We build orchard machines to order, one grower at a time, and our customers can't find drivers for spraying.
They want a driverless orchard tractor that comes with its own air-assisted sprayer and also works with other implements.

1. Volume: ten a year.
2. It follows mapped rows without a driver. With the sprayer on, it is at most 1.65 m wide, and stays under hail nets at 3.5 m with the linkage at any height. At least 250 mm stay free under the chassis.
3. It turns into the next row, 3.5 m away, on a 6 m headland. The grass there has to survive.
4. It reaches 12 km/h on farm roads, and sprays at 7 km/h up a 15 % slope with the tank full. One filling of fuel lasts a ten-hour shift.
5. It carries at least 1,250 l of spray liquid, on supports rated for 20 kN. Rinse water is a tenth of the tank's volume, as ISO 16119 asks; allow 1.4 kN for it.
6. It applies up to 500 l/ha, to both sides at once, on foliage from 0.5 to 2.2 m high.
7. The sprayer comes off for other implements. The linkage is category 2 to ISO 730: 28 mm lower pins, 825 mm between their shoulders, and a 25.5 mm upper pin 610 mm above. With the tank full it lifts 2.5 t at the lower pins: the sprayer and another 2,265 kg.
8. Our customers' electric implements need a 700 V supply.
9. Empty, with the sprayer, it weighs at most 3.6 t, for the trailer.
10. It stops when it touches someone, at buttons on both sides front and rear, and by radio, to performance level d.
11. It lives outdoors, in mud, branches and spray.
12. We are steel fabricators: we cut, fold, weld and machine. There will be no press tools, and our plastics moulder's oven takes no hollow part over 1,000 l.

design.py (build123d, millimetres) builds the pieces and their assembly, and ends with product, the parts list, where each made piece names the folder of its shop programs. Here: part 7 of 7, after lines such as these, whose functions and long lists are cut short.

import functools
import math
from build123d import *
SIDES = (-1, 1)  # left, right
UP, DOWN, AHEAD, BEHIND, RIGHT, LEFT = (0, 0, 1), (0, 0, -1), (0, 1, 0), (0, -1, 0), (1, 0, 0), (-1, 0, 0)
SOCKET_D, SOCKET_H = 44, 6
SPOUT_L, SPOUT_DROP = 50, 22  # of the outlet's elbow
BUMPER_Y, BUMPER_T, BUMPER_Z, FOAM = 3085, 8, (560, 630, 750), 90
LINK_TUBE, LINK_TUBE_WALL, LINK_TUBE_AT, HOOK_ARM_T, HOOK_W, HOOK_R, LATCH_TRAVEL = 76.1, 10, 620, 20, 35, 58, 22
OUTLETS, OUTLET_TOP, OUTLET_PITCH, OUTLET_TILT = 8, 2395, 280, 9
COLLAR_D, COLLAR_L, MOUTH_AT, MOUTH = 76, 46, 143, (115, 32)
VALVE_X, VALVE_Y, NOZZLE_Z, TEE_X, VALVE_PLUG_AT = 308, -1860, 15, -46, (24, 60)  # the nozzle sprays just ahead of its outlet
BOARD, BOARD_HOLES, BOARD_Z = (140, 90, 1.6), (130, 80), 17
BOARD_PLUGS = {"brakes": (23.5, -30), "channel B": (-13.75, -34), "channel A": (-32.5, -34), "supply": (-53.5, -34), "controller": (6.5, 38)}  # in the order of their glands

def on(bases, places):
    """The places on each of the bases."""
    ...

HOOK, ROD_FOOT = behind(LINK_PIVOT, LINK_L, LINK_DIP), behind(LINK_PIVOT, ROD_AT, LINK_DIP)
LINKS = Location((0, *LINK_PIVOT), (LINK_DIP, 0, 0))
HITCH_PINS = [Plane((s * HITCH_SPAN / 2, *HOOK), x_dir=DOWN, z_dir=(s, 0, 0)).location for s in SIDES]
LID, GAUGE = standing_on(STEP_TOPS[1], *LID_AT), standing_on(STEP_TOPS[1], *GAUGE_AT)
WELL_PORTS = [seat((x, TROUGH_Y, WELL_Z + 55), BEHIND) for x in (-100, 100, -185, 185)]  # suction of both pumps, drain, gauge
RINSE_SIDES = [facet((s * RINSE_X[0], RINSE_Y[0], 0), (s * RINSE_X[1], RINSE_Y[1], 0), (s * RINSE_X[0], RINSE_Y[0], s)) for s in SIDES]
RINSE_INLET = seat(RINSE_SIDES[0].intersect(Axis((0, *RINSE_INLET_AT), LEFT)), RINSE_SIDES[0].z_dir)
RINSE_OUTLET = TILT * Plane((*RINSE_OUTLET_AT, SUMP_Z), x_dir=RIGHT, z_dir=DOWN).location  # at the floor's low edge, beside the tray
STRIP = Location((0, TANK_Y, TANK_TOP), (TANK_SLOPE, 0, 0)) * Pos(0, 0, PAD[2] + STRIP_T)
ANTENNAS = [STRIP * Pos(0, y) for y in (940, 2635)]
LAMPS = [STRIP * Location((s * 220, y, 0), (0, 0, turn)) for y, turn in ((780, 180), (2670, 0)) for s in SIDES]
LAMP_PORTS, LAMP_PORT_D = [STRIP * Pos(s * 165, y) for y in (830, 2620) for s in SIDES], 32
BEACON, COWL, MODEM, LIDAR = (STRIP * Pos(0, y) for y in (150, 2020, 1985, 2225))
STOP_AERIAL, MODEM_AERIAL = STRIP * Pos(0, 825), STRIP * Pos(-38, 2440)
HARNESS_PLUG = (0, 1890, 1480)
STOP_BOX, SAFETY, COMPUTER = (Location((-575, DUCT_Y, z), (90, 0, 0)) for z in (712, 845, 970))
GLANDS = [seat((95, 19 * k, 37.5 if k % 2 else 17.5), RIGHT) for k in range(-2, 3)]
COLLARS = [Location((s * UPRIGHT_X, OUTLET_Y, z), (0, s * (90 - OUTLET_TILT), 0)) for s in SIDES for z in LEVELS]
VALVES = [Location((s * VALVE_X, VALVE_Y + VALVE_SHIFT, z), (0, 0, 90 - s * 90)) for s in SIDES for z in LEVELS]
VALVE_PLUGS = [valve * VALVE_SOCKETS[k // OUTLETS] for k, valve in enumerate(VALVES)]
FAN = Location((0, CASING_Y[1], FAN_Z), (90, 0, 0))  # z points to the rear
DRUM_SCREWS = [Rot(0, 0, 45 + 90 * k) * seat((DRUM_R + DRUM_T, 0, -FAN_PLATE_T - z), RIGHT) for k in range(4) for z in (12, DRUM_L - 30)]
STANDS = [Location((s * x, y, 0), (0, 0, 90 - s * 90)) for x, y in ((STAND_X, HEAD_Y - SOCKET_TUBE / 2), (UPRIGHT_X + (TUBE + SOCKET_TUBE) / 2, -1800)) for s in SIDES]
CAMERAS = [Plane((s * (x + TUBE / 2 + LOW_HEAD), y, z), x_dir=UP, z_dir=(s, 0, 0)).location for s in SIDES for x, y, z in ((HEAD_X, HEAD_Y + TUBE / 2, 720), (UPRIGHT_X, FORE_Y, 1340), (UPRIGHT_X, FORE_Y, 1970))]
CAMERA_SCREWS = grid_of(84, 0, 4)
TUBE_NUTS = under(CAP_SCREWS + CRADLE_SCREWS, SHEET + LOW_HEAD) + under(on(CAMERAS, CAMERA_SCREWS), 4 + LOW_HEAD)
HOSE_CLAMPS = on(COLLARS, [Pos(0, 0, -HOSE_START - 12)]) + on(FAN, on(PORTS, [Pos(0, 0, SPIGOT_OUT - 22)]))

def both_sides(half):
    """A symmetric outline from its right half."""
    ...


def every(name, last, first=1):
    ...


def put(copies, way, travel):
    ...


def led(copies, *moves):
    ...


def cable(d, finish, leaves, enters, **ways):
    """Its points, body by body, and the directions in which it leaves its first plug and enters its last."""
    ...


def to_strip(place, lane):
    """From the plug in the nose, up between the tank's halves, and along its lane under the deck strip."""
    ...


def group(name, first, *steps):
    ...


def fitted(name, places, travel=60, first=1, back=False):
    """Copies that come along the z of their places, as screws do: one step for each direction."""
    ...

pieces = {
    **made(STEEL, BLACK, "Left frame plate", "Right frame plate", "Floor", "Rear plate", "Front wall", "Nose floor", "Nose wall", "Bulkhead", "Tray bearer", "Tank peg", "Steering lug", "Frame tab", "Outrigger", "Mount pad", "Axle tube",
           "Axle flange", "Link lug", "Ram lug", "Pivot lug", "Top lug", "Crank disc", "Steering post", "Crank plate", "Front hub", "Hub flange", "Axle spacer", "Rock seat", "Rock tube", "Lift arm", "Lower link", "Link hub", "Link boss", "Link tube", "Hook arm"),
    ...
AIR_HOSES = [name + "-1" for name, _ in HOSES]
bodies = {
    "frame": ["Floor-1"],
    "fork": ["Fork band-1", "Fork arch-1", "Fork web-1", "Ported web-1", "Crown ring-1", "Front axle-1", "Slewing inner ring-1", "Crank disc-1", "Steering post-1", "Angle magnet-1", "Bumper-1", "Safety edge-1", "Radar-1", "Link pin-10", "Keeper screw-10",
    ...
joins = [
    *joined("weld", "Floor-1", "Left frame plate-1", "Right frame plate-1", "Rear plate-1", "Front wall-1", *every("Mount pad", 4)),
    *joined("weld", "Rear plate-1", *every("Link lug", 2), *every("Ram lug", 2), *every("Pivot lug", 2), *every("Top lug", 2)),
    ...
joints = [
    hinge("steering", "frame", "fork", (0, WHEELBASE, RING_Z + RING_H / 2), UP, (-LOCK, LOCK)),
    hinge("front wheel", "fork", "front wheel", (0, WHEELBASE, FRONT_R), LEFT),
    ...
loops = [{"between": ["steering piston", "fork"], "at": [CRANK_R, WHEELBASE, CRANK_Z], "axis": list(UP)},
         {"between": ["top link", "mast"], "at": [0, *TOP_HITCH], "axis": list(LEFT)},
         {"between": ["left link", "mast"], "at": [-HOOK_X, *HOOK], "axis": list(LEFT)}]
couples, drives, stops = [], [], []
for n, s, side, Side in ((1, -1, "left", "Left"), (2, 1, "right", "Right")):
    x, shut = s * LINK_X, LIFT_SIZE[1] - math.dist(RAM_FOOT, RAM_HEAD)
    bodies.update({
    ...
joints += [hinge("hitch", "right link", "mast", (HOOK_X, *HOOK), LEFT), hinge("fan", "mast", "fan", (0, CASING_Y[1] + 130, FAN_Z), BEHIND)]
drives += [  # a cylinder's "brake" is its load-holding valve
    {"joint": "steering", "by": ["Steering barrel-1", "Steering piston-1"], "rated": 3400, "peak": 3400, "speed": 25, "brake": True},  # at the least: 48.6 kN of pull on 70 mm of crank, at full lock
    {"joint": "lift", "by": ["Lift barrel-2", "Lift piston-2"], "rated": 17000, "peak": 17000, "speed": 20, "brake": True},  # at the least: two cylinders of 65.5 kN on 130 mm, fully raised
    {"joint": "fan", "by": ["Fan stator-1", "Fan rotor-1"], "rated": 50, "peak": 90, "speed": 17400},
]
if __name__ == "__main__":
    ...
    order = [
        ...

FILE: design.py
        group("sprayer", "Hitch beam-1", *fitted("Beam end", HITCH_PINS, 30), *fitted("Hitch pin", HITCH_PINS, 100), put(every("Head post", 2) + every("Head rib", 2), UP, 50), put("Head bar-1", UP, 50), put("Fan wall-1", BEHIND, 50),
              put(every("Base rail", 2) + every("Top rail", 2), BEHIND, 50), put("Left upright-1", BEHIND, 50), put(every("Fore upright", 2), UP, 50), put(every("Mast tie", 2), LEFT, 250),
              put(every("Mast tie", 4, 3), BEHIND, 400), put(every("Cross tube", 3) + ["Hose rest-1"], BEHIND, 150), put("Cross tube-4", AHEAD, 100), put("Right upright-1", BEHIND, 60),
              put("Mast brace-1", LEFT, 250), put("Mast brace-2", RIGHT, 250), put("Shelf-1", AHEAD, 600), put(every("Guard bar", 2), LEFT, 250), put(every("Guard bar", 4, 3), RIGHT, 250),
              put(every("Rest gusset", 2), UP, 60), put(every("Stand socket", 4), DOWN, 120), put(every("Nozzle arm", 8), LEFT, 60), put(every("Nozzle arm", 16, 9), RIGHT, 60), put(every("Nozzle bracket", 8), LEFT, 100), put(every("Nozzle bracket", 16, 9), RIGHT, 100),
              put(every("Collar", 16) + every("Panel post", 4), BEHIND, 100), *fitted("Tube nut", TUBE_NUTS, 20),
              *(led([f"{name}-{k}" for name in ("Nozzle valve", "Nozzle", "Nozzle tip")], (0, 0, -55), Plane(place).x_dir * 250) for k, place in enumerate(VALVES, 1)),
              put(every("Valve screw", 16), AHEAD, 40), *fitted("Valve plug", VALVE_PLUGS, 9),
              put("Fan grommet-1", AHEAD, 15), put("Fan inverter-1", AHEAD, 120), put(every("Fan inverter screw", 4), AHEAD, 130), put(every("Fan inverter nut", 4), BEHIND, 30),
              group("fan", "Inlet plate-1", put(every("Fan stay", 4), AHEAD, 50), put(["Fan motor-1", "Fan stator-1", "Fan rotor-1"], AHEAD, 450), put(every("Fan motor bolt", 4), BEHIND, 130),
                    *(put(name + "-1", BEHIND, 100) for name in ("Casing seal", "Impeller", "Impeller washer", "Impeller bolt")),
                    group("casing", "Fan casing-1", put(every("Fan port", 16), BEHIND, 30), put(every("Wall nut", 16, 9), AHEAD, 30)), put("@casing", BEHIND, 150),
                    put(every("Casing screw", 8), AHEAD, 400), put("Fan guard-1", AHEAD, 380), *fitted("Guard screw", on(FAN, DRUM_SCREWS))),
              led("@fan", (0, -15, 0), (900, 0, 0)), put(every("Stay bolt", 4), AHEAD, 40),
              put(every("Fan cradle", 2), DOWN, 260), put(every("Cradle bolt", 4), DOWN, 60),
              *(step for k, place in enumerate(STANDS, 1) for step in (group(f"stand {k}", f"Stand leg-{k}", put(f"Stand foot-{k}", DOWN, 20)), put(f"@stand {k}", DOWN, 370), put(f"Stand pin-{k}", Plane(place).x_dir, 70))),

              put("Spray box-1", LEFT, 250), put("Bank guard-1", RIGHT, 250), led(["Section valves-1", "Valve fittings-1", *every("Section tail", 2)], (0, 0, 360), (250, 0, 0)), put(["Line filter-1", "Filter cock-1"], LEFT, 250), put(every("Shelf screw", 6), AHEAD, 600),
              *fitted("Camera", CAMERAS, 250), *fitted("Camera screw", on(CAMERAS, CAMERA_SCREWS), 250),
              *fitted("Outlet", COLLARS, 320), put(every("Collar screw", 16), BEHIND, 100),
              *fitted("Hose clamp", HOSE_CLAMPS[:16], 40, back=True), *fitted("Hose clamp", HOSE_CLAMPS[16:], 40, 17),
              *({"put": [hose], "in_place": "threaded"} for k in range(OUTLETS) for hose in AIR_HOSES[::-1][k::OUTLETS]),
              {"put": every("Hose tie", 3), "in_place": "tied"},
              group("rear panel", "Rear panel-1", put(every("Marker lamp", 2), UP, 40), put(every("Marker nut", 2), DOWN, 30),
                    put(every("Clip screw", 4), BEHIND, 20), put(every("Cable clip", 4), AHEAD, 20), put(every("Clip nut", 4), AHEAD, 20)), put("@rear panel", BEHIND, 150), put(every("Panel screw", 4), BEHIND, 60),
              group("cap", "Mast cap-1", put(every("Cap tab", 2), DOWN, 60)), put("@cap", UP, 100), put(every("Cap screw", 2), AHEAD, 25),
              *fitted("Hitch ball", HITCH_PINS, 90), put(every("Spring clip", 2), UP, 100)),
        {**led("@sprayer", Plane(LINKS).z_dir * 100, (0, -900, 0)), "aside": {latch: list(Plane(LINKS).y_dir * LATCH_TRAVEL) for latch in every("Hook latch", 2)}},  # in use the hooks rise under the balls
        led("Top pin-2", (-110, 0, 0), (0, 130, 0), (0, 0, 1600)), put("Top clip-2", AHEAD, 100),
    ]

    # Rails
    #   700 V link, 80 A, not earthed but watched by the insulation monitor: generator -> inverter 3 -> main contactor and fuses in the power box -> the other inverters and the implement socket
    #   24 V, 165 A: converter in the power box, buffered by the battery, which also turns the starter
    #   generator and power box have their own earth bolts in the frame; motors, inverters and the sprayer are bonded through the screens of the orange cables
    # Drivers and inputs
    #   wheel motors, 70 A peak: inverters 1 and 2, which read their resolvers    oil pump motor, 55 A: inverter 4    fan motor, 25 A: fan inverter, by the orange cable
    #   brakes, 2 x 2.3 A: stop board, on two outputs of the safety controller, which opens them once the motors hold, and shuts them to park
    #   steering and lift cylinders: valve block, from the safety controller, which reads the angle and lift sensors, radar and sonars
    #   spray pumps, 25 A each: fuses behind the pumps' contactor in the power box    cooling fan and coolant pump, 70 A: fused output of the power box
    #   nozzle valves, section valves, cameras, marker lamps: spray box, by the implement bus
    #   antennas, modem, lidar, beacon, work lamps, level sensor, depth gauge, status lights, engine, the cooling fan's speed: navigation computer
    # Stop circuit
    #   the four stop buttons and the safety edge lie in two screened loops of the safety controller, each with its own test pulses; the radio stop is in the controller
    #   when one opens, the controller drops all six relays of the stop board, and reads their break contacts back
    #   channel A opens the main contactor and the spray pumps' contactor
    #   channel B takes the torque enable from all five inverters, stops the engine, and cuts the supply of the nozzle and section valves, which shut by their springs
    # A cable holds both leads, but for those of the battery and the cooling fan. Cables and hoses are tied to the frame every 300 mm, and the ties aren't drawn
    ORANGE, WIRE, RED, EARTH, HOSE, PIPE = "#f26a21 plastic", "black plastic", "red plastic", "#9ab81e plastic", "black rubber", "stainless steel"
    NEXT_VALVE = [(s, VALVES[n * OUTLETS + k], VALVES[n * OUTLETS + k + 1]) for n, s in enumerate(SIDES) for k in range(OUTLETS - 1)]
    VALVE_LEAD = [(-33, -24, 334), (-46, -26, 305), (-64, -12, 280), (-66, 6, 230), (-66, 14, 110), (-84, 2, 68), (-108, -2, 62), (-121, -14, 62), (-122, -30, 62), (-120, -48, 60), (-105, -58, 54),
                  (-82, -58, 52), (-66, -44, 57), (-60, -28, 60), (-45, -24, 60)]  # about the lower valve
    MARKER_LEAD = [(317, -2009, 571), (319, -2003, 549), (334, -1998, 532), (351, -2016, 529), (338, -2036, 529), (317, -2038, 529), (290, -2038, 529), (140, -2038, 549), (110, -2038, 549)]  # right half
    cables = [
        cable(84, PIPE, DOWN, DOWN, frame=[(-150, 1545, 850), (-150, 1545, 750)]),  # exhaust
        cable(76, HOSE, LEFT, (-0.91, -0.41, 0), frame=[(365, 1642, 900), (70, 1562, 900)]),  # air cleaner to compressor
        cable(42, HOSE, LEFT, LEFT, frame=[(-195, 1250, 935), (-562, 1217, 960)]),  # engine's coolant, out
        cable(42, HOSE, RIGHT, RIGHT, frame=[(-562, 1217, 463), (-195, 1250, 500)]),  # engine's coolant, back
        cable(26, HOSE, LEFT, BEHIND, frame=[(553, 1703, 1032), (272, 1588, 947), (195, 1430, 620)]),  # oil filler
        cable(30, HOSE, UP, BEHIND, frame=[(145, 225, 717), (130, -55, 878)]),  # oil pressure
        cable(36, HOSE, AHEAD, DOWN, frame=[(-130, -55, 878), (-170, 140, 840), (-180, 225, 705)]),  # oil return
        cable(22, ORANGE, UP, RIGHT, frame=[(-50, 600, 770), (-65, 620, 830), (-175, 730, 835), (-235, 790, 800), (-295, 850, 780), (-365, 910, 690), (-390, 915, 655), (-440, 1030, 505),
              (-370, 1060, 482)]),  # generator
        cable(22, ORANGE, LEFT, DOWN, frame=[(-370, 950, 482), (-467, 973, 525), (-475, 1006, 576), (-452, 998, 658), (-471, 949, 699), (-516, 901, 684), (-540, 885, 625)]),  # link of the generator
        cable(18, ORANGE, AHEAD, RIGHT, frame=[(-110, 350, 910), (-175, 475, 935), (-215, 605, 935), (-220, 730, 940), (-340, 880, 905), (-375, 900, 890), (-430, 1035, 795),
              (-370, 1060, 777)]),  # oil pump motor
        cable(18, ORANGE, LEFT, DOWN, frame=[(-370, 950, 777), (-540, 985, 625)]),  # link of the oil pump
        cable(22, ORANGE, UP, BEHIND, frame=[(-630, 785, 625), (-470, 760, 745), (-230, 725, 820), (-215, 545, 840), (-240, 285, 805), (-165, 130, 660), (-130, 35, 555),
              (-70, -150, 530)]),  # implement socket
        cable(18, ORANGE, UP, LEFT, frame=[(-540, 785, 625), (-529, 777, 664), (-426, 732, 699), (-401, 738, 697), (-353, 780, 716), (-328, 805, 767), (-304, 783, 811), (-282, 759, 823), (-209, 720, 838),
              (-192, 698, 831), (-185, 652, 799), (-222, 541, 746), (-218, 464, 735), (-215, 369, 727), (-217, 221, 723), (-216, 165, 700), (-213, 141, 668), (-208, 130, 632), (-173, 92, 540),
              (-148, 56, 499), (-92, -36, 412), (-122, -71, 377), (-155, -78, 370)]),  # link of the left wheel
        cable(18, ORANGE, UP, RIGHT, frame=[(-630, 885, 625), (-616, 878, 667), (-470, 785, 689), (-427, 747, 712), (-371, 741, 788), (-258, 748, 889), (-235, 720, 899), (-230, 576, 889), (-232, 455, 887),
              (-62, 202, 755), (3, 157, 698), (53, 130, 650), (68, 12, 548), (155, -78, 480)]),  # link of the right wheel
        cable(18, ORANGE, RIGHT, UP, frame=[(-155, -78, 480), (-103, -54, 488), (-146, 88, 559), (-205, 104, 647)]),  # left wheel motor
        cable(18, ORANGE, LEFT, UP, frame=[(155, -78, 370), (98, -67, 395), (153, 39, 552), (205, 104, 647)]),  # right wheel motor
        cable(34, ORANGE, BEHIND, BEHIND, frame=[(-70, -265, 530), (-105, -515, 620), (-150, -665, 815)], mast=[(-175, -790, 950), (-355, -955, 1035), (-450, -1080, 1040), (-510, -1110, 995),
              (-555, -1095, 915), (-530, -955, 805), (-445, -865, 790), (-310, -820, 825), (-210, -835, 845), (-160, -875, 850), (-135, -950, 848)]),  # to the sprayer
        cable(18, ORANGE, AHEAD, BEHIND, mast=[(-245, -950, 848), (-248, -908, 865), (-257, -898, 963), (-208, -1030, 992), (-171, -1070, 969), (-28, -1107, 895), (0, -1165, 882)]),  # fan motor
        cable(14, HOSE, RIGHT, RIGHT, frame=[(-572, 1160, 463), (-450, 1130, 515), (-435, 1090, 580), (-366, 1065, 648)]),  # drives' coolant, to the generator's inverter
        cable(14, HOSE, LEFT, (0.7, 0, -0.7), frame=[(-366, 945, 648), (-411, 922, 654), (-417, 867, 651), (-257, 796, 651), (-117, 665, 662)]),  # on to the generator
        cable(14, HOSE, (0.7, 0, 0.7), RIGHT, frame=[(117, 500, 662), (160, 445, 710), (175, 330, 725), (175, 235, 725), (130, 160, 700), (90, 130, 520),
              (159, 88, 365)]),  # on to the right wheel's inverter
        cable(14, HOSE, LEFT, RIGHT, frame=[(159, 88, 485), (124, 89, 499), (123, 102, 633), (146, 105, 652), (175, 106, 660)]),  # on to the right wheel motor
        cable(14, HOSE, LEFT, LEFT, frame=[(175, 106, 690), (0, 105, 690), (-175, 106, 690)]),  # on to the left wheel motor
        cable(14, HOSE, RIGHT, LEFT, frame=[(-175, 106, 660), (-100, 100, 645), (-80, 115, 555), (-159, 88, 485)]),  # on to the left wheel's inverter
        cable(14, HOSE, RIGHT, AHEAD, frame=[(-159, 88, 365), (-90, 120, 460), (-105, 130, 695), (0, 207, 800)]),  # on to the oil pump's motor
        cable(14, HOSE, AHEAD, RIGHT, frame=[(0, 403, 900), (-41, 495, 943), (-125, 585, 978), (-190, 667, 977), (-233, 766, 967), (-269, 811, 960), (-285, 817, 959), (-413, 889, 958), (-400, 931, 948),
              (-366, 945, 943)]),  # on to the oil pump's inverter
        cable(14, HOSE, LEFT, LEFT, frame=[(-366, 1065, 943), (-452, 1133, 942), (-572, 1160, 960)]),  # and back
        cable(12, HOSE, AHEAD, LEFT, frame=[(-585, 1510, 1060), (-553, 1592, 1015), (-577, 1636, 969), (-597, 1640, 965)]),  # header tank, engine
        cable(12, HOSE, AHEAD, LEFT, frame=[(-615, 1510, 1060), (-595, 1558, 1053), (-576, 1579, 1042), (-553, 1615, 1011), (-576, 1661, 969), (-597, 1665, 965)]),  # header tank, drives
        cable(14, HOSE, BEHIND, (0, 0.96, 0.28), frame=[(-110, -120, 830), (-125, -291, 774)], left_barrel=[(-136, -381, 702), (-192, -356, 640), (-200, -324, 640)]),  # left cylinder, lift
        cable(14, HOSE, BEHIND, (0, 0.96, 0.28), frame=[(-80, -120, 830), (-95, -199, 834), (-97, -293, 838)], left_barrel=[(-136, -426, 831), (-186, -421, 853), (-200, -390, 867)]),  # left cylinder, lower
        cable(14, HOSE, BEHIND, (0, 0.96, 0.28), frame=[(110, -120, 830), (125, -296, 768)], right_barrel=[(142, -383, 693), (192, -356, 640), (200, -324, 640)]),  # right cylinder, lift
        cable(14, HOSE, BEHIND, (0, 0.96, 0.28), frame=[(80, -120, 830), (92, -287, 837)], right_barrel=[(131, -426, 829), (185, -422, 852), (200, -390, 867)]),  # right cylinder, lower
        cable(14, HOSE, AHEAD, (0.99, -0.1, 0), frame=[(70, -55, 782), (116, 26, 788), (215, 174, 813), (224, 473, 827), (224, 658, 902), (226, 997, 878), (232, 1118, 808), (232, 1434, 837),
              (224, 1530, 929), (137, 1658, 1072), (6, 1686, 1258)], steering_barrel=[(-32, 1773, 1372), (30, 1796, 1407)]),  # steering, right
        cable(14, HOSE, AHEAD, (0.99, -0.1, 0), frame=[(-70, -55, 782), (-35, 20, 795), (75, 210, 835), (110, 255, 860), (235, 570, 880), (230, 815, 865), (230, 940, 860), (230, 1150, 770),
              (225, 1365, 785), (115, 1495, 920), (75, 1660, 1055), (-50, 1775, 1225)], steering_barrel=[(-30, 1875, 1375), (60, 2090, 1407)]),  # steering, left
        cable(10, HOSE, UP, BEHIND, frame=[(388, 1480, 993), (400, 1425, 1045), (440, 1320, 1005), (505, 1210, 1010), (560, 1080, 1065), (582, 887, 1130)]),  # fuel, to the filter
        cable(10, HOSE, AHEAD, LEFT, frame=[(642, 887, 1130), (655, 1070, 1060), (600, 1200, 1015), (410, 1425, 1015), (270, 1550, 970), (235, 1540, 920), (230, 1435, 805), (225, 1335, 645),
              (160, 1280, 560)]),  # fuel, to the engine
        cable(10, HOSE, RIGHT, DOWN, frame=[(160, 1310, 560), (230, 1364, 624), (234, 1443, 710), (230, 1497, 803), (245, 1549, 911), (276, 1567, 959), (300, 1573, 990), (400, 1495, 1026),
              (412, 1480, 993)]),  # fuel return
        cable(24, HOSE, BEHIND, BEHIND, frame=[(-100, -190, 975), (-95, -315, 1125), (-95, -335, 1290), (-80, -375, 1480), (-80, -400, 1610), (-150, -420, 1735), (-195, -530, 1795)]),  # left suction
        cable(24, HOSE, BEHIND, BEHIND, frame=[(100, -190, 975), (97, -322, 1152), (94, -341, 1353), (81, -371, 1492), (85, -400, 1610), (150, -420, 1735), (195, -530, 1795)]),  # right suction
        cable(24, HOSE, DOWN, -RINSE_SIDES[0].z_dir, frame=[(-455, -600, 1461), (-465, -555, 1379), (-505, -425, 1383), (-550, -250, 1430), (-555, 250, 1440), (-555, 525, 1410), (-550, 720, 1280),
              (-570, 935, 1260), (-650, 1125, 1215), (-630, 1270, 1215), (-560, 1297, 1215)]),  # left mudguard to the rinse tank
        cable(24, HOSE, RIGHT, LEFT, frame=[(524, 1285, 1040), (625, 1230, 1080), (620, 1075, 1180), (595, 880, 1230), (545, 720, 1290), (555, 525, 1410), (555, 250, 1445), (555, -95, 1435), (455, -335, 1430),
              (265, -450, 1420), (75, -420, 1420), (0, -385, 1470), (-25, -385, 1545), (-35, -420, 1645), (-45, -505, 1735), (-147, -580, 1756)]),  # rinse tank to the left pump's cock
        cable(20, HOSE, RIGHT, LEFT, frame=[(-120, -575, 1610), (-81, -562, 1606), (-61, -536, 1599), (-77, -444, 1566), (-117, -396, 1539), (-194, -362, 1525)]),  # left pump to the jet valve
        cable(20, HOSE, LEFT, LEFT, frame=[(120, -595, 1570), (55, -595, 1570)]),  # spray pump to regulator
        cable(20, HOSE, AHEAD, AHEAD, frame=[(0, -470, 1640), (60, -310, 1475), (130, -190, 1300)]),  # relief
        cable(12, HOSE, UP, AHEAD, frame=[(-206, -335, 1582), (-180, -375, 1650), (-140, -390, 1640), (-120, -375, 1600), (-150, -305, 1570)]),  # left agitator
        cable(12, HOSE, UP, AHEAD, frame=[(-206, -363, 1582), (-195, -357, 1613), (-96, -312, 1607), (-31, -306, 1584), (15, -322, 1586), (137, -338, 1573), (150, -305, 1570)]),  # right agitator
        cable(12, HOSE, UP, AHEAD, frame=[(-206, -307, 1582), (-197, -306, 1607), (-120, -301, 1612), (-51, -306, 1476), (-49, -255, 1418), (-57, -227, 1333), (-71, -250, 1266), (-101, -296, 1198),
              (-117, -307, 1158), (-128, -291, 1120), (-130, -190, 1086)]),  # sump's agitator
        cable(12, HOSE, UP, AHEAD, frame=[(-238, -307, 1582), (-217, -328, 1658), (-169, -343, 1720), (-153, -324, 1736), (-150, -305, 1740)]),  # left rinse nozzle
        cable(12, HOSE, UP, AHEAD, frame=[(-238, -335, 1582), (-151, -312, 1645), (0, -299, 1649), (92, -345, 1680), (146, -327, 1735), (150, -305, 1740)]),  # right rinse nozzle
        cable(12, HOSE, UP, AHEAD, frame=[(-238, -363, 1582), (-231, -364, 1604), (-193, -368, 1624), (-127, -375, 1581), (-39, -304, 1484), (-96, -237, 1421), (-129, -216, 1309),
              (-130, -190, 1300)]),  # sump's rinse nozzle
        cable(18, HOSE, AHEAD, UP, frame=[(0, 1036, 1510), (0, 1200, 1799)]),  # sump's vent
        cable(20, HOSE, BEHIND, LEFT, frame=[(0, -660, 1535)], mast=[(-100, -985, 1320), (-150, -1095, 1280), (-185, -1230, 1270), (-150, -1525, 1470), (-175, -1565, 1515),
              (-270, -1582, 1590)]),  # regulator to line filter
        cable(16, HOSE, BEHIND, UP, mast=[(-305, -1624, 1590), (-225, -1700, 1535), (-82, -1655, 1470), (60, -1600, 1440), (180, -1600, 1420), (290, -1600, 1400),
              (335, -1580, 1465)]),  # line filter to section valves
        cable(14, HOSE, UP, BEHIND, mast=[(307, -1580, 1854), (255, -1600, 1915), (40, -1605, 1875), (-190, -1660, 1905), (-262, -1760, 1880), (-262, -1844, 1850)]),  # left section
        cable(14, HOSE, UP, BEHIND, mast=[(347, -1580, 1854), (335, -1630, 1915), (285, -1730, 1890), (262, -1844, 1850)]),  # right section
        cable(14, RED, UP, BEHIND, frame=[(605, 1648, 638), (579, 1635, 688), (444, 1599, 704), (391, 1611, 710), (309, 1620, 723), (249, 1599, 721), (222, 1525, 709), (218, 1441, 699), (217, 1306, 707),
              (216, 1163, 665), (211, 1152, 641), (192, 1115, 567), (190, 1090, 560)]),  # starter, plus
        cable(14, WIRE, UP, LEFT, frame=[(355, 1648, 638), (280, 1634, 712), (239, 1592, 701), (160, 1380, 520)]),  # starter, minus
        cable(12, RED, LEFT, DOWN, frame=[(596, 1648, 630), (505, 1650, 640), (375, 1610, 670), (275, 1600, 730), (245, 1590, 735), (235, 1580, 740), (245, 1455, 745), (225, 1400, 735), (220, 1325, 735),
              (230, 1150, 735), (180, 990, 735), (135, 850, 740), (80, 775, 760), (0, 720, 785), (-145, 700, 810), (-230, 750, 830), (-290, 805, 815), (-355, 885, 745), (-435, 940, 675), (-490, 955, 675),
              (-625, 985, 650), (-630, 985, 625)]),  # battery to power box, plus
        cable(12, WIRE, BEHIND, LEFT, frame=[(355, 1639, 630), (350, 1610, 640), (335, 1595, 670), (280, 1635, 725), (245, 1630, 730), (215, 1540, 695), (230, 1485, 670), (220, 1400, 670), (235, 1250, 705),
              (235, 1140, 715), (220, 915, 710), (110, 780, 740), (75, 745, 755), (-15, 715, 770), (-155, 745, 765), (-240, 780, 785), (-275, 795, 785), (-320, 815, 735), (-340, 855, 670), (-370, 890, 620),
              (-490, 940, 580)]),  # battery to power box, minus
        cable(8, EARTH, LEFT, LEFT, frame=[(-90, 600, 735), (-250, 600, 640)]),  # generator's earth
        cable(8, EARTH, RIGHT, RIGHT, frame=[(-490, 790, 470), (-275, 770, 500)]),  # power box's earth
        cable(8, EARTH, LEFT, LEFT, frame=[(346, 1648, 630), (275, 1640, 660)]),  # battery minus to the frame
        cable(8, WIRE, AHEAD, AHEAD, frame=[(-650, 1040, 560), (-649, 1053, 563), (-634, 1063, 628), (-627, 1049, 670), (-613, 1032, 812), (-603, 1022, 850), (-558, 1006, 913), (-533, 1028, 937),
              (-532, 1038, 939)]),  # computer supply
        cable(8, WIRE, AHEAD, AHEAD, frame=[(-620, 1040, 560), (-618, 1057, 565), (-594, 1061, 639), (-586, 1043, 676), (-561, 1009, 755), (-533, 1028, 812), (-532, 1038, 813)]),  # safety controller supply
        cable(8, WIRE, RIGHT, LEFT, frame=[(-490, 1010, 550), (-435, 1030, 640), (-425, 1075, 720), (-457, 1084.5, 731)]),  # stop board's supply
        cable(8, WIRE, BEHIND, LEFT, frame=[(-498, 1038, 814), (-495, 1024, 812), (-452, 1012, 790), (-439, 1098, 752),
              (-457, 1104.5, 750)]),  # safety controller to stop board: four outputs and the relays' read-back
        cable(7, WIRE, RIGHT, LEFT, frame=[(-457, 1104.5, 712), (-446, 1102, 711), (-436, 1094, 706), (-441, 1050, 623), (-490, 1010, 520)]),  # channel A: main contactor and the spray pumps' contactor
        cable(7, WIRE, RIGHT, RIGHT, frame=[(-457, 1084.5, 693), (-370, 1005, 785)]),  # channel B, to the drive bus
        cable(10, WIRE, RIGHT, DOWN, frame=[(-457, 1104.5, 674), (-405, 1045, 690), (-375, 925, 765), (-240, 745, 850), (-235, 665, 835), (-210, 365, 820), (-215, 155, 810),
              (-125, 0, 770)]),  # brakes, a pair of cores each
        cable(8, WIRE, UP, DOWN, frame=[(-115, 0, 770), (-20, 30, 810), (125, 0, 770)]),  # on to the right brake
        cable(7, WIRE, BEHIND, RIGHT, frame=[(-498, 1038, 834), (-370, 1012, 772)]),  # drive bus
        cable(7, WIRE, LEFT, RIGHT, frame=[(-370, 998, 772), (-400, 1015, 620), (-370, 1005, 490)]),  # drive bus and channel B, on to the generator's inverter
        cable(7, WIRE, LEFT, LEFT, frame=[(-370, 1012, 477), (-385, 1010, 480), (-400, 1000, 495), (-345, 885, 535), (-290, 825, 590), (-245, 765, 625), (-235, 600, 655), (-210, 450, 705), (-180, 305, 715),
              (-155, 220, 715), (-140, 155, 680), (-130, 130, 615), (-130, 95, 540), (-100, 15, 480), (-155, -78, 433)]),  # on to the left wheel
        cable(7, WIRE, RIGHT, RIGHT, frame=[(-155, -85, 420), (0, -130, 425), (155, -85, 420)]),  # on to the right wheel
        cable(7, WIRE, LEFT, BEHIND, frame=[(155, -78, 433), (60, -150, 520)]),  # channel B, on to the implement socket
        cable(7, WIRE, LEFT, RIGHT, frame=[(-370, 998, 477), (-387, 994, 482), (-381, 916, 541), (-356, 893, 554), (-278, 821, 611), (-263, 820, 615), (-248, 824, 615), (-215, 871, 595),
              (-160, 960, 560)]),  # channel B, on to the engine's run input
        cable(7, WIRE, RIGHT, LEFT, frame=[(-68, 0, 675), (-56, 0, 672), (-52, -11, 606), (-114, -35, 528), (-155, -71, 420)]),  # left resolver
        cable(7, WIRE, LEFT, RIGHT, frame=[(68, 15, 675), (58, 15, 673), (47, 3, 603), (94, -24, 528), (111, -48, 477), (155, -71, 420)]),  # right resolver
        cable(7, WIRE, BEHIND, AHEAD, frame=[(-532, 1038, 866), (-520, 1005, 915), (-515, 1038, 949)]),  # between the controllers
        cable(9, WIRE, BEHIND, BEHIND, frame=[(-498, 1038, 856), (-415, 930, 915), (-250, 745, 930), (-240, 590, 910), (-225, 380, 920), (-220, 140, 850), (-105, 5, 830)]),  # valve block
        cable(6, WIRE, LEFT, RIGHT, frame=[(-150, -90, 830), (-185, -150, 840), (-175, -190, 860), (-100, -225, 945), (-62, -275, 1075), (-35, -305, 1118)], rockshaft=[(143, -342, 1126)]),  # lift angle
        cable(8, WIRE, BEHIND, RIGHT, frame=[(-498, 1038, 938), (-375, 920, 880), (-250, 855, 790), (-160, 990, 600)]),  # engine control
        cable(7, WIRE, BEHIND, LEFT, frame=[(-498, 1038, 960), (-495, 1025, 960), (-480, 1010, 955), (-430, 1120, 910), (-445, 1145, 895), (-485, 1275, 795), (-502, 1417, 750)]),  # cooling fan's speed
        cable(10, RED, RIGHT, LEFT, frame=[(-490, 1010, 470), (-440, 1130, 505), (-490, 1235, 605), (-485, 1285, 645), (-470, 1405, 685), (-502, 1417, 690)]),  # cooling fan's supply, 25 mm2, plus
        cable(10, WIRE, RIGHT, LEFT, frame=[(-490, 1010, 440), (-415, 1125, 510), (-440, 1235, 600), (-440, 1390, 690), (-502, 1447, 720)]),  # cooling fan's supply, 25 mm2, minus
        cable(10, WIRE, BEHIND, BEHIND, frame=[(-515, 1038, 960), (-375, 875, 995), (-295, 790, 945), (-230, 745, 900), (-215, 470, 865), (-145, 315, 815), (-105, 185, 720), (-80, 140, 665), (-30, 65, 590),
              (50, -35, 560), (76, -150, 536)]),  # implement bus
        cable(12, WIRE, BEHIND, UP, frame=[(70, -265, 530), (95, -480, 530), (115, -760, 610), (120, -860, 780)], mast=[(120, -700, 930), (115, -690, 1090), (105, -880, 1165), (100, -1050, 1180),
              (60, -1140, 1205), (-85, -1295, 1155), (-160, -1395, 1215), (-185, -1480, 1320), (-245, -1515, 1490), (-262, -1560, 1570), (-268, -1560, 1637)]),  # on to the spray box
        cable(9, WIRE, RIGHT, DOWN, frame=[(-490, 800, 560), (-423, 767, 609), (-378, 750, 669), (-337, 769, 726), (-280, 784, 782), (-256, 775, 785), (-235, 751, 776), (-235, 659, 758), (-240, 518, 752),
              (-239, 269, 754), (-232, 39, 781), (-231, -73, 792), (-201, -182, 841), (-161, -233, 989), (-149, -278, 1084), (-145, -304, 1172), (-143, -289, 1208), (-110, -224, 1329), (-92, -242, 1410),
              (-80, -303, 1482), (-112, -370, 1609), (-154, -404, 1690), (-191, -427, 1676), (-195, -430, 1660)]),  # left pump
        cable(9, WIRE, RIGHT, DOWN, frame=[(-490, 830, 560), (-375, 865, 645), (-290, 805, 790), (-210, 750, 855), (-240, 565, 865), (-235, 380, 860), (-230, 130, 835), (-225, -10, 830), (-170, -185, 845),
              (-95, -230, 925), (-65, -270, 1025), (-35, -310, 1145), (-10, -290, 1205), (40, -230, 1325), (70, -300, 1480), (95, -345, 1510), (125, -375, 1670), (190, -425, 1680),
              (195, -430, 1660)]),  # right pump
        cable(5, WIRE, BEHIND, AHEAD, frame=[(-532, 1038, 960), (-400, 880, 1010), (-245, 720, 945), (-240, 435, 945), (-230, 240, 925), (-225, 25, 920), (-220, -175, 850), (-135, -245, 895),
              (50, -245, 930), (185, -230, 975)]),  # depth gauge
        cable(8, WIRE, BEHIND, LEFT, frame=[(-515, 1038, 876), (-550, 975, 930), (-640, 1075, 1050), (-655, 1130, 1065), (-640, 1275, 1130), (-620, 1375, 1160), (-590, 1570, 1195), (-565, 1770, 1180),
              (-653, 1818, 1126)]),  # stop loops
        cable(8, WIRE, UP, RIGHT, frame=[(-665, 1818, 1136), (-380, 1800, 1210), (-290, 1805, 1365), (-235, 1800, 1405), (85, 1790, 1360), (190, 1795, 1390), (290, 1800, 1365), (380, 1800, 1210),
              (653, 1818, 1126)]),  # on to the right button
        cable(8, WIRE, UP, AHEAD, frame=[(677, 1818, 1136), (590, 1815, 1190), (490, 1815, 1225), (385, 1815, 1300), (285, 1810, 1365), (260, 1820, 1385), (235, 1855, 1400), (230, 1950, 1400),
              (155, 2085, 1435), (110, 2140, 1460), (35, 2260, 1480), (5, 2370, 1465), (0, 2400, 1415)], fork=[(-5, 2405, 1355), (0, 2400, 1295), (15, 2400, 1270), (85, 2400, 1255), (205, 2400, 1265),
              (335, 2400, 1250), (410, 2400, 1190), (425, 2410, 1020), (425, 2470, 805), (430, 2515, 785), (450, 2745, 735), (450, 2860, 730), (450, 2940, 720), (430, 3077, 690)]),  # on to the bumper
        cable(8, WIRE, UP, LEFT, frame=[(-677, 1818, 1136), (-635, 1745, 1205), (-585, 1665, 1215), (-570, 1505, 1240), (-550, 1300, 1245), (-545, 1050, 1270), (-538, 900, 1315), (-543, 790, 1420),
              (-530, 630, 1458), (-525, 460, 1450), (-520, 5, 1450), (-505, -285, 1465), (-548, -477, 1447)]),  # on to the left tail button
        cable(8, WIRE, BEHIND, RIGHT, frame=[(-558, -488, 1448), (-514, -544, 1450), (319, -547, 1450), (548, -477, 1447)]),  # on to the right tail button
        cable(6, WIRE, BEHIND, AHEAD, frame=[(-515, 1038, 834), (-555, 1015, 920), (-585, 1030, 1000), (-610, 1065, 1040), (-640, 1130, 1065), (-590, 1275, 1135), (-565, 1365, 1160), (-555, 1550, 1180),
              (-538, 1725, 1200), (-460, 1797, 1237), (-347, 1790, 1354), (-250, 1810, 1381), (-220, 1895, 1380), (-210, 1985, 1385), (-135, 2170, 1460), (-115, 2255, 1465),
              (-77, 2356, 1452)]),  # steering angle
        cable(7, WIRE, BEHIND, AHEAD, frame=[(-532, 1038, 856), (-535, 1025, 855), (-630, 1005, 905), (-595, 1030, 1010), (-610, 1050, 1045), (-620, 1205, 1090), (-610, 1300, 1140), (-585, 1370, 1170),
              (-570, 1540, 1165), (-552, 1720, 1188), (-468, 1805, 1233), (-346, 1816, 1360), (-252, 1819, 1405), (-235, 1860, 1405), (-225, 1965, 1420), (-155, 2100, 1470), (-55, 2220, 1480),
              (-20, 2310, 1480), (-5, 2375, 1460), (-5, 2390, 1440), (-10, 2395, 1405)], fork=[(5, 2385, 1320), (0, 2395, 1285), (-15, 2400, 1270), (-75, 2405, 1255), (-200, 2400, 1265), (-330, 2400, 1250),
              (-395, 2400, 1200), (-430, 2410, 1015), (-425, 2470, 805), (-430, 2510, 785), (-440, 2610, 760), (-450, 2740, 745), (-455, 2820, 740), (-450, 2895, 740), (-420, 2985, 740), (-340, 3030, 740),
              (-235, 3030, 745), (-80, 3010, 735), (0, 3061, 722)]),  # radar and sonars
        cable(12, WIRE, BEHIND, UP, frame=[(-515, 1038, 1002), (-522, 1011, 1009), (-554, 998, 1039), (-590, 1126, 1071), (-542, 1293, 1143), (-540, 1450, 1195), (-526, 1690, 1200), (-478, 1790, 1255),
              (-347, 1775, 1385), (-263, 1800, 1415), (-133, 1854, 1449), (-17, 1884, 1442), HARNESS_PLUG]),  # deck harness
        cable(5, WIRE, BEHIND, UP, frame=[(-532, 1038, 834), (-550, 1020, 930), (-560, 1040, 1010), (-580, 1070, 1045), (-600, 1150, 1070), (-555, 1277, 1130), (-527, 1380, 1150), (-525, 1550, 1155),
              (-515, 1720, 1185), (-447, 1822, 1245), (-350, 1835, 1385), (-259, 1824, 1410), (-120, 1875, 1455), HARNESS_PLUG]),  # radio stop's aerial
        cable(5, WIRE, BEHIND, (-0.99, 0.06, 0.1), frame=[(-532, 1038, 1002), (-535, 1020, 1115), (-537, 1046, 1312), (-544, 1100, 1390), (-565, 1150, 1452)]),  # left light
        cable(5, WIRE, (0.99, -0.06, -0.1), (0.99, 0.06, 0.1), frame=[(-565, 1150, 1452), (-556, 1151, 1451), (-535, 1205, 1475), (-530, 1280, 1475), (-530, 1415, 1475), (-520, 1525, 1470), (-490, 1595, 1470),
              (-425, 1670, 1475), (-370, 1725, 1460), (-265, 1795, 1425), (-240, 1800, 1430), (-150, 1795, 1455), (-30, 1790, 1465), (80, 1790, 1465), (160, 1795, 1455), (240, 1800, 1430), (280, 1790, 1425),
              (345, 1750, 1450), (405, 1685, 1465), (440, 1630, 1465), (500, 1515, 1465), (515, 1465, 1465), (525, 1350, 1465), (543, 1237, 1466), (537, 1169, 1455), (552, 1152, 1451),
              (565, 1150, 1452)]),  # on to the right light
        cable(7, WIRE, DOWN, BEHIND, mast=[(-390, -1540, 1637), (-395, -1539, 1622), (-422, -1534, 1606), (-433, -1532, 1597), (-443, -1533, 1570), (-406, -1535, 1486), (-354, -1525, 1432),
              (-290, -1496, 1355), (-262, -1407, 1274), (-264, -1272, 1254), (-263, -1149, 1261), (-256, -1036, 1260), (-254, -1012, 1246), (-250, -994, 1205), (-248, -996, 1127), (-251, -1012, 985),
              (-231, -925, 896), (-193, -935, 851), (-190, -950, 848)]),  # fan inverter bus
        cable(5, WIRE, (-0.99, -0.06, -0.1), BEHIND, frame=[(565, 1150, 1452), (540, 1110, 1450), (540, 1040, 1455), (540, 945, 1460), (538, 745, 1455), (525, 430, 1450), (520, -25, 1450), (460, -315, 1465),
              (395, -500, 1465), (330, -575, 1470), (255, -615, 1470), (150, -700, 1474)]),  # on to the rear lights
        cable(5, WIRE, AHEAD, BEHIND, frame=[(150, -700, 1474), (100, -660, 1480), (55, -655, 1485), (-10, -665, 1485), (-80, -660, 1480), (-135, -675, 1475),
              (-150, -700, 1474)]),  # on to the left rear light
        cable(7, WIRE, RIGHT, RIGHT, mast=[(-254, -1580, 1712), (0, -1580, 1745), (289, -1580, 1780)]),  # section valves
        cable(7, WIRE, UP, DOWN, mast=[(-370, -1580, 1907), (-297, -1665, 1994), (-253, -1733, 2059), (-254, -1794, 2177), (-270, -1872, 2205), (-275, -1883, 2179)]),  # left nozzle valves
        cable(6, WIRE, BEHIND, AHEAD, mast=[(-255, -1562, 1970), (-185, -1585, 1875), (-240, -1600, 1370), (-255, -1562, 1340)]),  # on to the middle one
        cable(6, WIRE, DOWN, DOWN, mast=[(-255, -1540, 1310), (-235, -1180, 1265), (-265, -1115, 1245), (-395, -1055, 1060), (-394, -1030, 748)]),  # on to the lowest
        cable(5, WIRE, UP, UP, mast=[(-275, -1883, 499), (-277, -1905, 535), (-305, -1980, 540), (-317, -2009, 571)]),  # left marker lamp
        cable(7, WIRE, UP, DOWN, mast=[(-310, -1580, 1907), (-280, -1580, 1967), (130, -1625, 2025), (209, -1768, 2114), (245, -1835, 2200), (270, -1875, 2205), (275, -1883, 2179)]),  # right nozzle valves
        cable(6, WIRE, UP, UP, mast=[(-300, -1545, 1907), (-245, -1580, 1945), (-40, -1570, 2010), (40, -1565, 2005), (140, -1590, 1975), (245, -1555, 1915), (255, -1540, 1940)]),  # right cameras
        cable(6, WIRE, BEHIND, AHEAD, mast=[(255, -1562, 1970), (250, -1590, 1710), (255, -1605, 1385), (255, -1562, 1340)]),  # on to the middle one
        cable(6, WIRE, DOWN, DOWN, mast=[(255, -1540, 1310), (270, -1115, 1240), (375, -1060, 1115), (394, -1030, 748)]),  # on to the lowest
        cable(5, WIRE, UP, RIGHT, frame=[HARNESS_PLUG, (0, 1890, 1850), (8, 1890, 1905), (30, 1890, 1924), (70, 1895, 1926), (160, 1930, 1927), (235, 1975, 1926), (262, 1995, 1935), (280, 2015, 1960),
              (305, 2032, 1978), (GAUGE * Pos(-62, 0, SOCKET_H + 54)).position]),  # level sensor
        cable(6, WIRE, UP, UP, mast=[(-380, -1545, 1907), (-360, -1545, 1940), (-310, -1540, 1922), (-275, -1540, 1912), (-255, -1540, 1940)]),  # left cameras
        cable(3, WIRE, DOWN, LEFT, frame=[(STRIP * Pos(p)).position for p in ((4, 1990, 0), (6, 2010, -30), (6, 2200, -45), (4, 2400, -40), (2, 2432, -24), (-12, 2440, -13), (-34, 2440, -12))]),  # modem's aerial
        *(cable(5, WIRE, UP, UP, frame=to_strip(place, lane)) for place, lane in zip([*ANTENNAS, STOP_AERIAL, BEACON, MODEM, LIDAR], (18, 18, 22.5, -18, 0, -18))),  # antennas, aerial, beacon, modem, lidar
        *(cable(5, WIRE, UP, Plane(lamp).y_dir, frame=[*to_strip(port, lane), (port * Pos(math.copysign(16, lane), 0, 22)).position, *((lamp * Pos(p)).position for p in ((0, -62, 60), (0, -32, 85)))])
          for lamp, port, lane in zip(LAMPS, LAMP_PORTS, (-27, 27) * 2)),  # work lamps
        *(cable(5, WIRE, BEHIND, AHEAD, fork=[(a, BUMPER_Y - 24, 722), ((a + b) / 2, BUMPER_Y - 60, 715), (b, BUMPER_Y - 24, 722)]) for s in SIDES for a, b in ((0, s * 170), (s * 170, s * 390))),  # on from sonar to sonar
        *(cable(14, HOSE, DOWN, DOWN, mast=[(upper * Pos(TEE_X, 0, NOZZLE_Z - 35)).position, (upper * Pos(TEE_X + 26, s * 6, -105)).position, (lower * Pos(TEE_X, 0, NOZZLE_Z + 35)).position])
          for s, upper, lower in NEXT_VALVE),  # spray liquid, from valve to valve
        *(cable(5, WIRE, DOWN, (s, 0, 0), mast=[(lower * Pos(x, s * y, z)).position for x, y, z in VALVE_LEAD]) for s, _, lower in NEXT_VALVE),  # on from valve to valve, round the upright
        cable(5, WIRE, DOWN, UP, mast=both_sides(MARKER_LEAD)[::-1]),  # on to the right marker lamp, through the clips
        *(cable(3, WIRE, LEFT, AHEAD, frame=[(STOP_BOX * p).position for p in (gland * Pos(0, 0, 23), gland * Pos(0, 0, -10), Pos(62, gland.position.Y, 46), Pos(48, gland.position.Y, 48), Pos(x + 20, y, 48), Pos(x + 5, y, 44), Pos(x, y, 32), Pos(x, y, BOARD_Z + BOARD[2]))])
          for gland, (x, y) in zip(GLANDS, BOARD_PLUGS.values())),  # cores, from the glands to the stop board's plugs
    ]

    product = {
        "name": "AgXeed AgBot 2.055 W3 with orchard sprayer",
        "yearly": 10,
        "pieces": pieces,
        "bodies": bodies,
        "joins": joins,
        "joints": joints,
        "stops": stops,
        "loops": loops,
        "couples": couples,
        "drives": drives,
        "tools": [{"on": "Hitch beam-1", "at": [0, *HOOK], "payload_kg": 2265}],  # 2.5 t at the hooks, less the sprayer that hangs there; so much needs a filled tank as counterweight
        "rolls": {"along": list(AHEAD), "wheels": [["left wheel", "Rear tyre-1"], ["right wheel", "Rear tyre-2"], ["front wheel", "Front tyre-1"]]},
        "cables": cables,
        "order": order,
        "show": [
            {"move": {"lift": 30}, "seconds": 1.5},
            {"move": {"roll": 1500, "fan": 1440}, "seconds": 2.5, "steady": True},
            {"move": {"steering": 50}, "seconds": 1},
            {"move": {"steering": -50}, "seconds": 1.5},
            {"move": {"steering": 0, "lift": 0}, "seconds": 1.5},
        ],
        "carries": [{"on": ["Left tank-1", "Right tank-1", "Sump-1"], "newtons": 20000},
                    {"on": ["Rinse tank-1"], "newtons": 1400}],
        "spec": {
            "grams": 3000000,
            "volts": 700,
            "loads": [{"in": "Fan casing-1", "bar": 0.04},  # the fan's pressure at 2,900 rpm
                      {"in": "Left tank-1", "bar": 0.05}, {"in": "Right tank-1", "bar": 0.05}, {"in": "Fuel tank-1", "bar": 0.05}, {"in": "Sump-1", "bar": 0.1},
                      {"in": "Rinse tank-1", "bar": 0.06}, {"in": "Left mudguard-1", "bar": 0.02}, {"in": "Right mudguard-1", "bar": 0.02}],  # vented: only the liquid's head
            "flows": [{"of": "water", "bar": 0.1, "in": list((LID * Pos(0, 0, -20)).position), "out": list((WELL_PORTS[0] * Pos(0, 0, 30)).position), "bore": 16},
                      {"of": "water", "bar": 0.06, "in": list((RINSE_INLET * Pos(0, 0, 30)).position), "out": list((RINSE_OUTLET * Pos(SPOUT_L - 10, 0, SPOUT_DROP)).position), "bore": 16},
                      {"of": "air", "bar": 0.04, "in": list((FAN * Pos(0, 185, 0)).position), "out": list((COLLARS[0] * Pos(0, 0, MOUTH_AT - 5)).position), "bore": 25}],
        },
    }
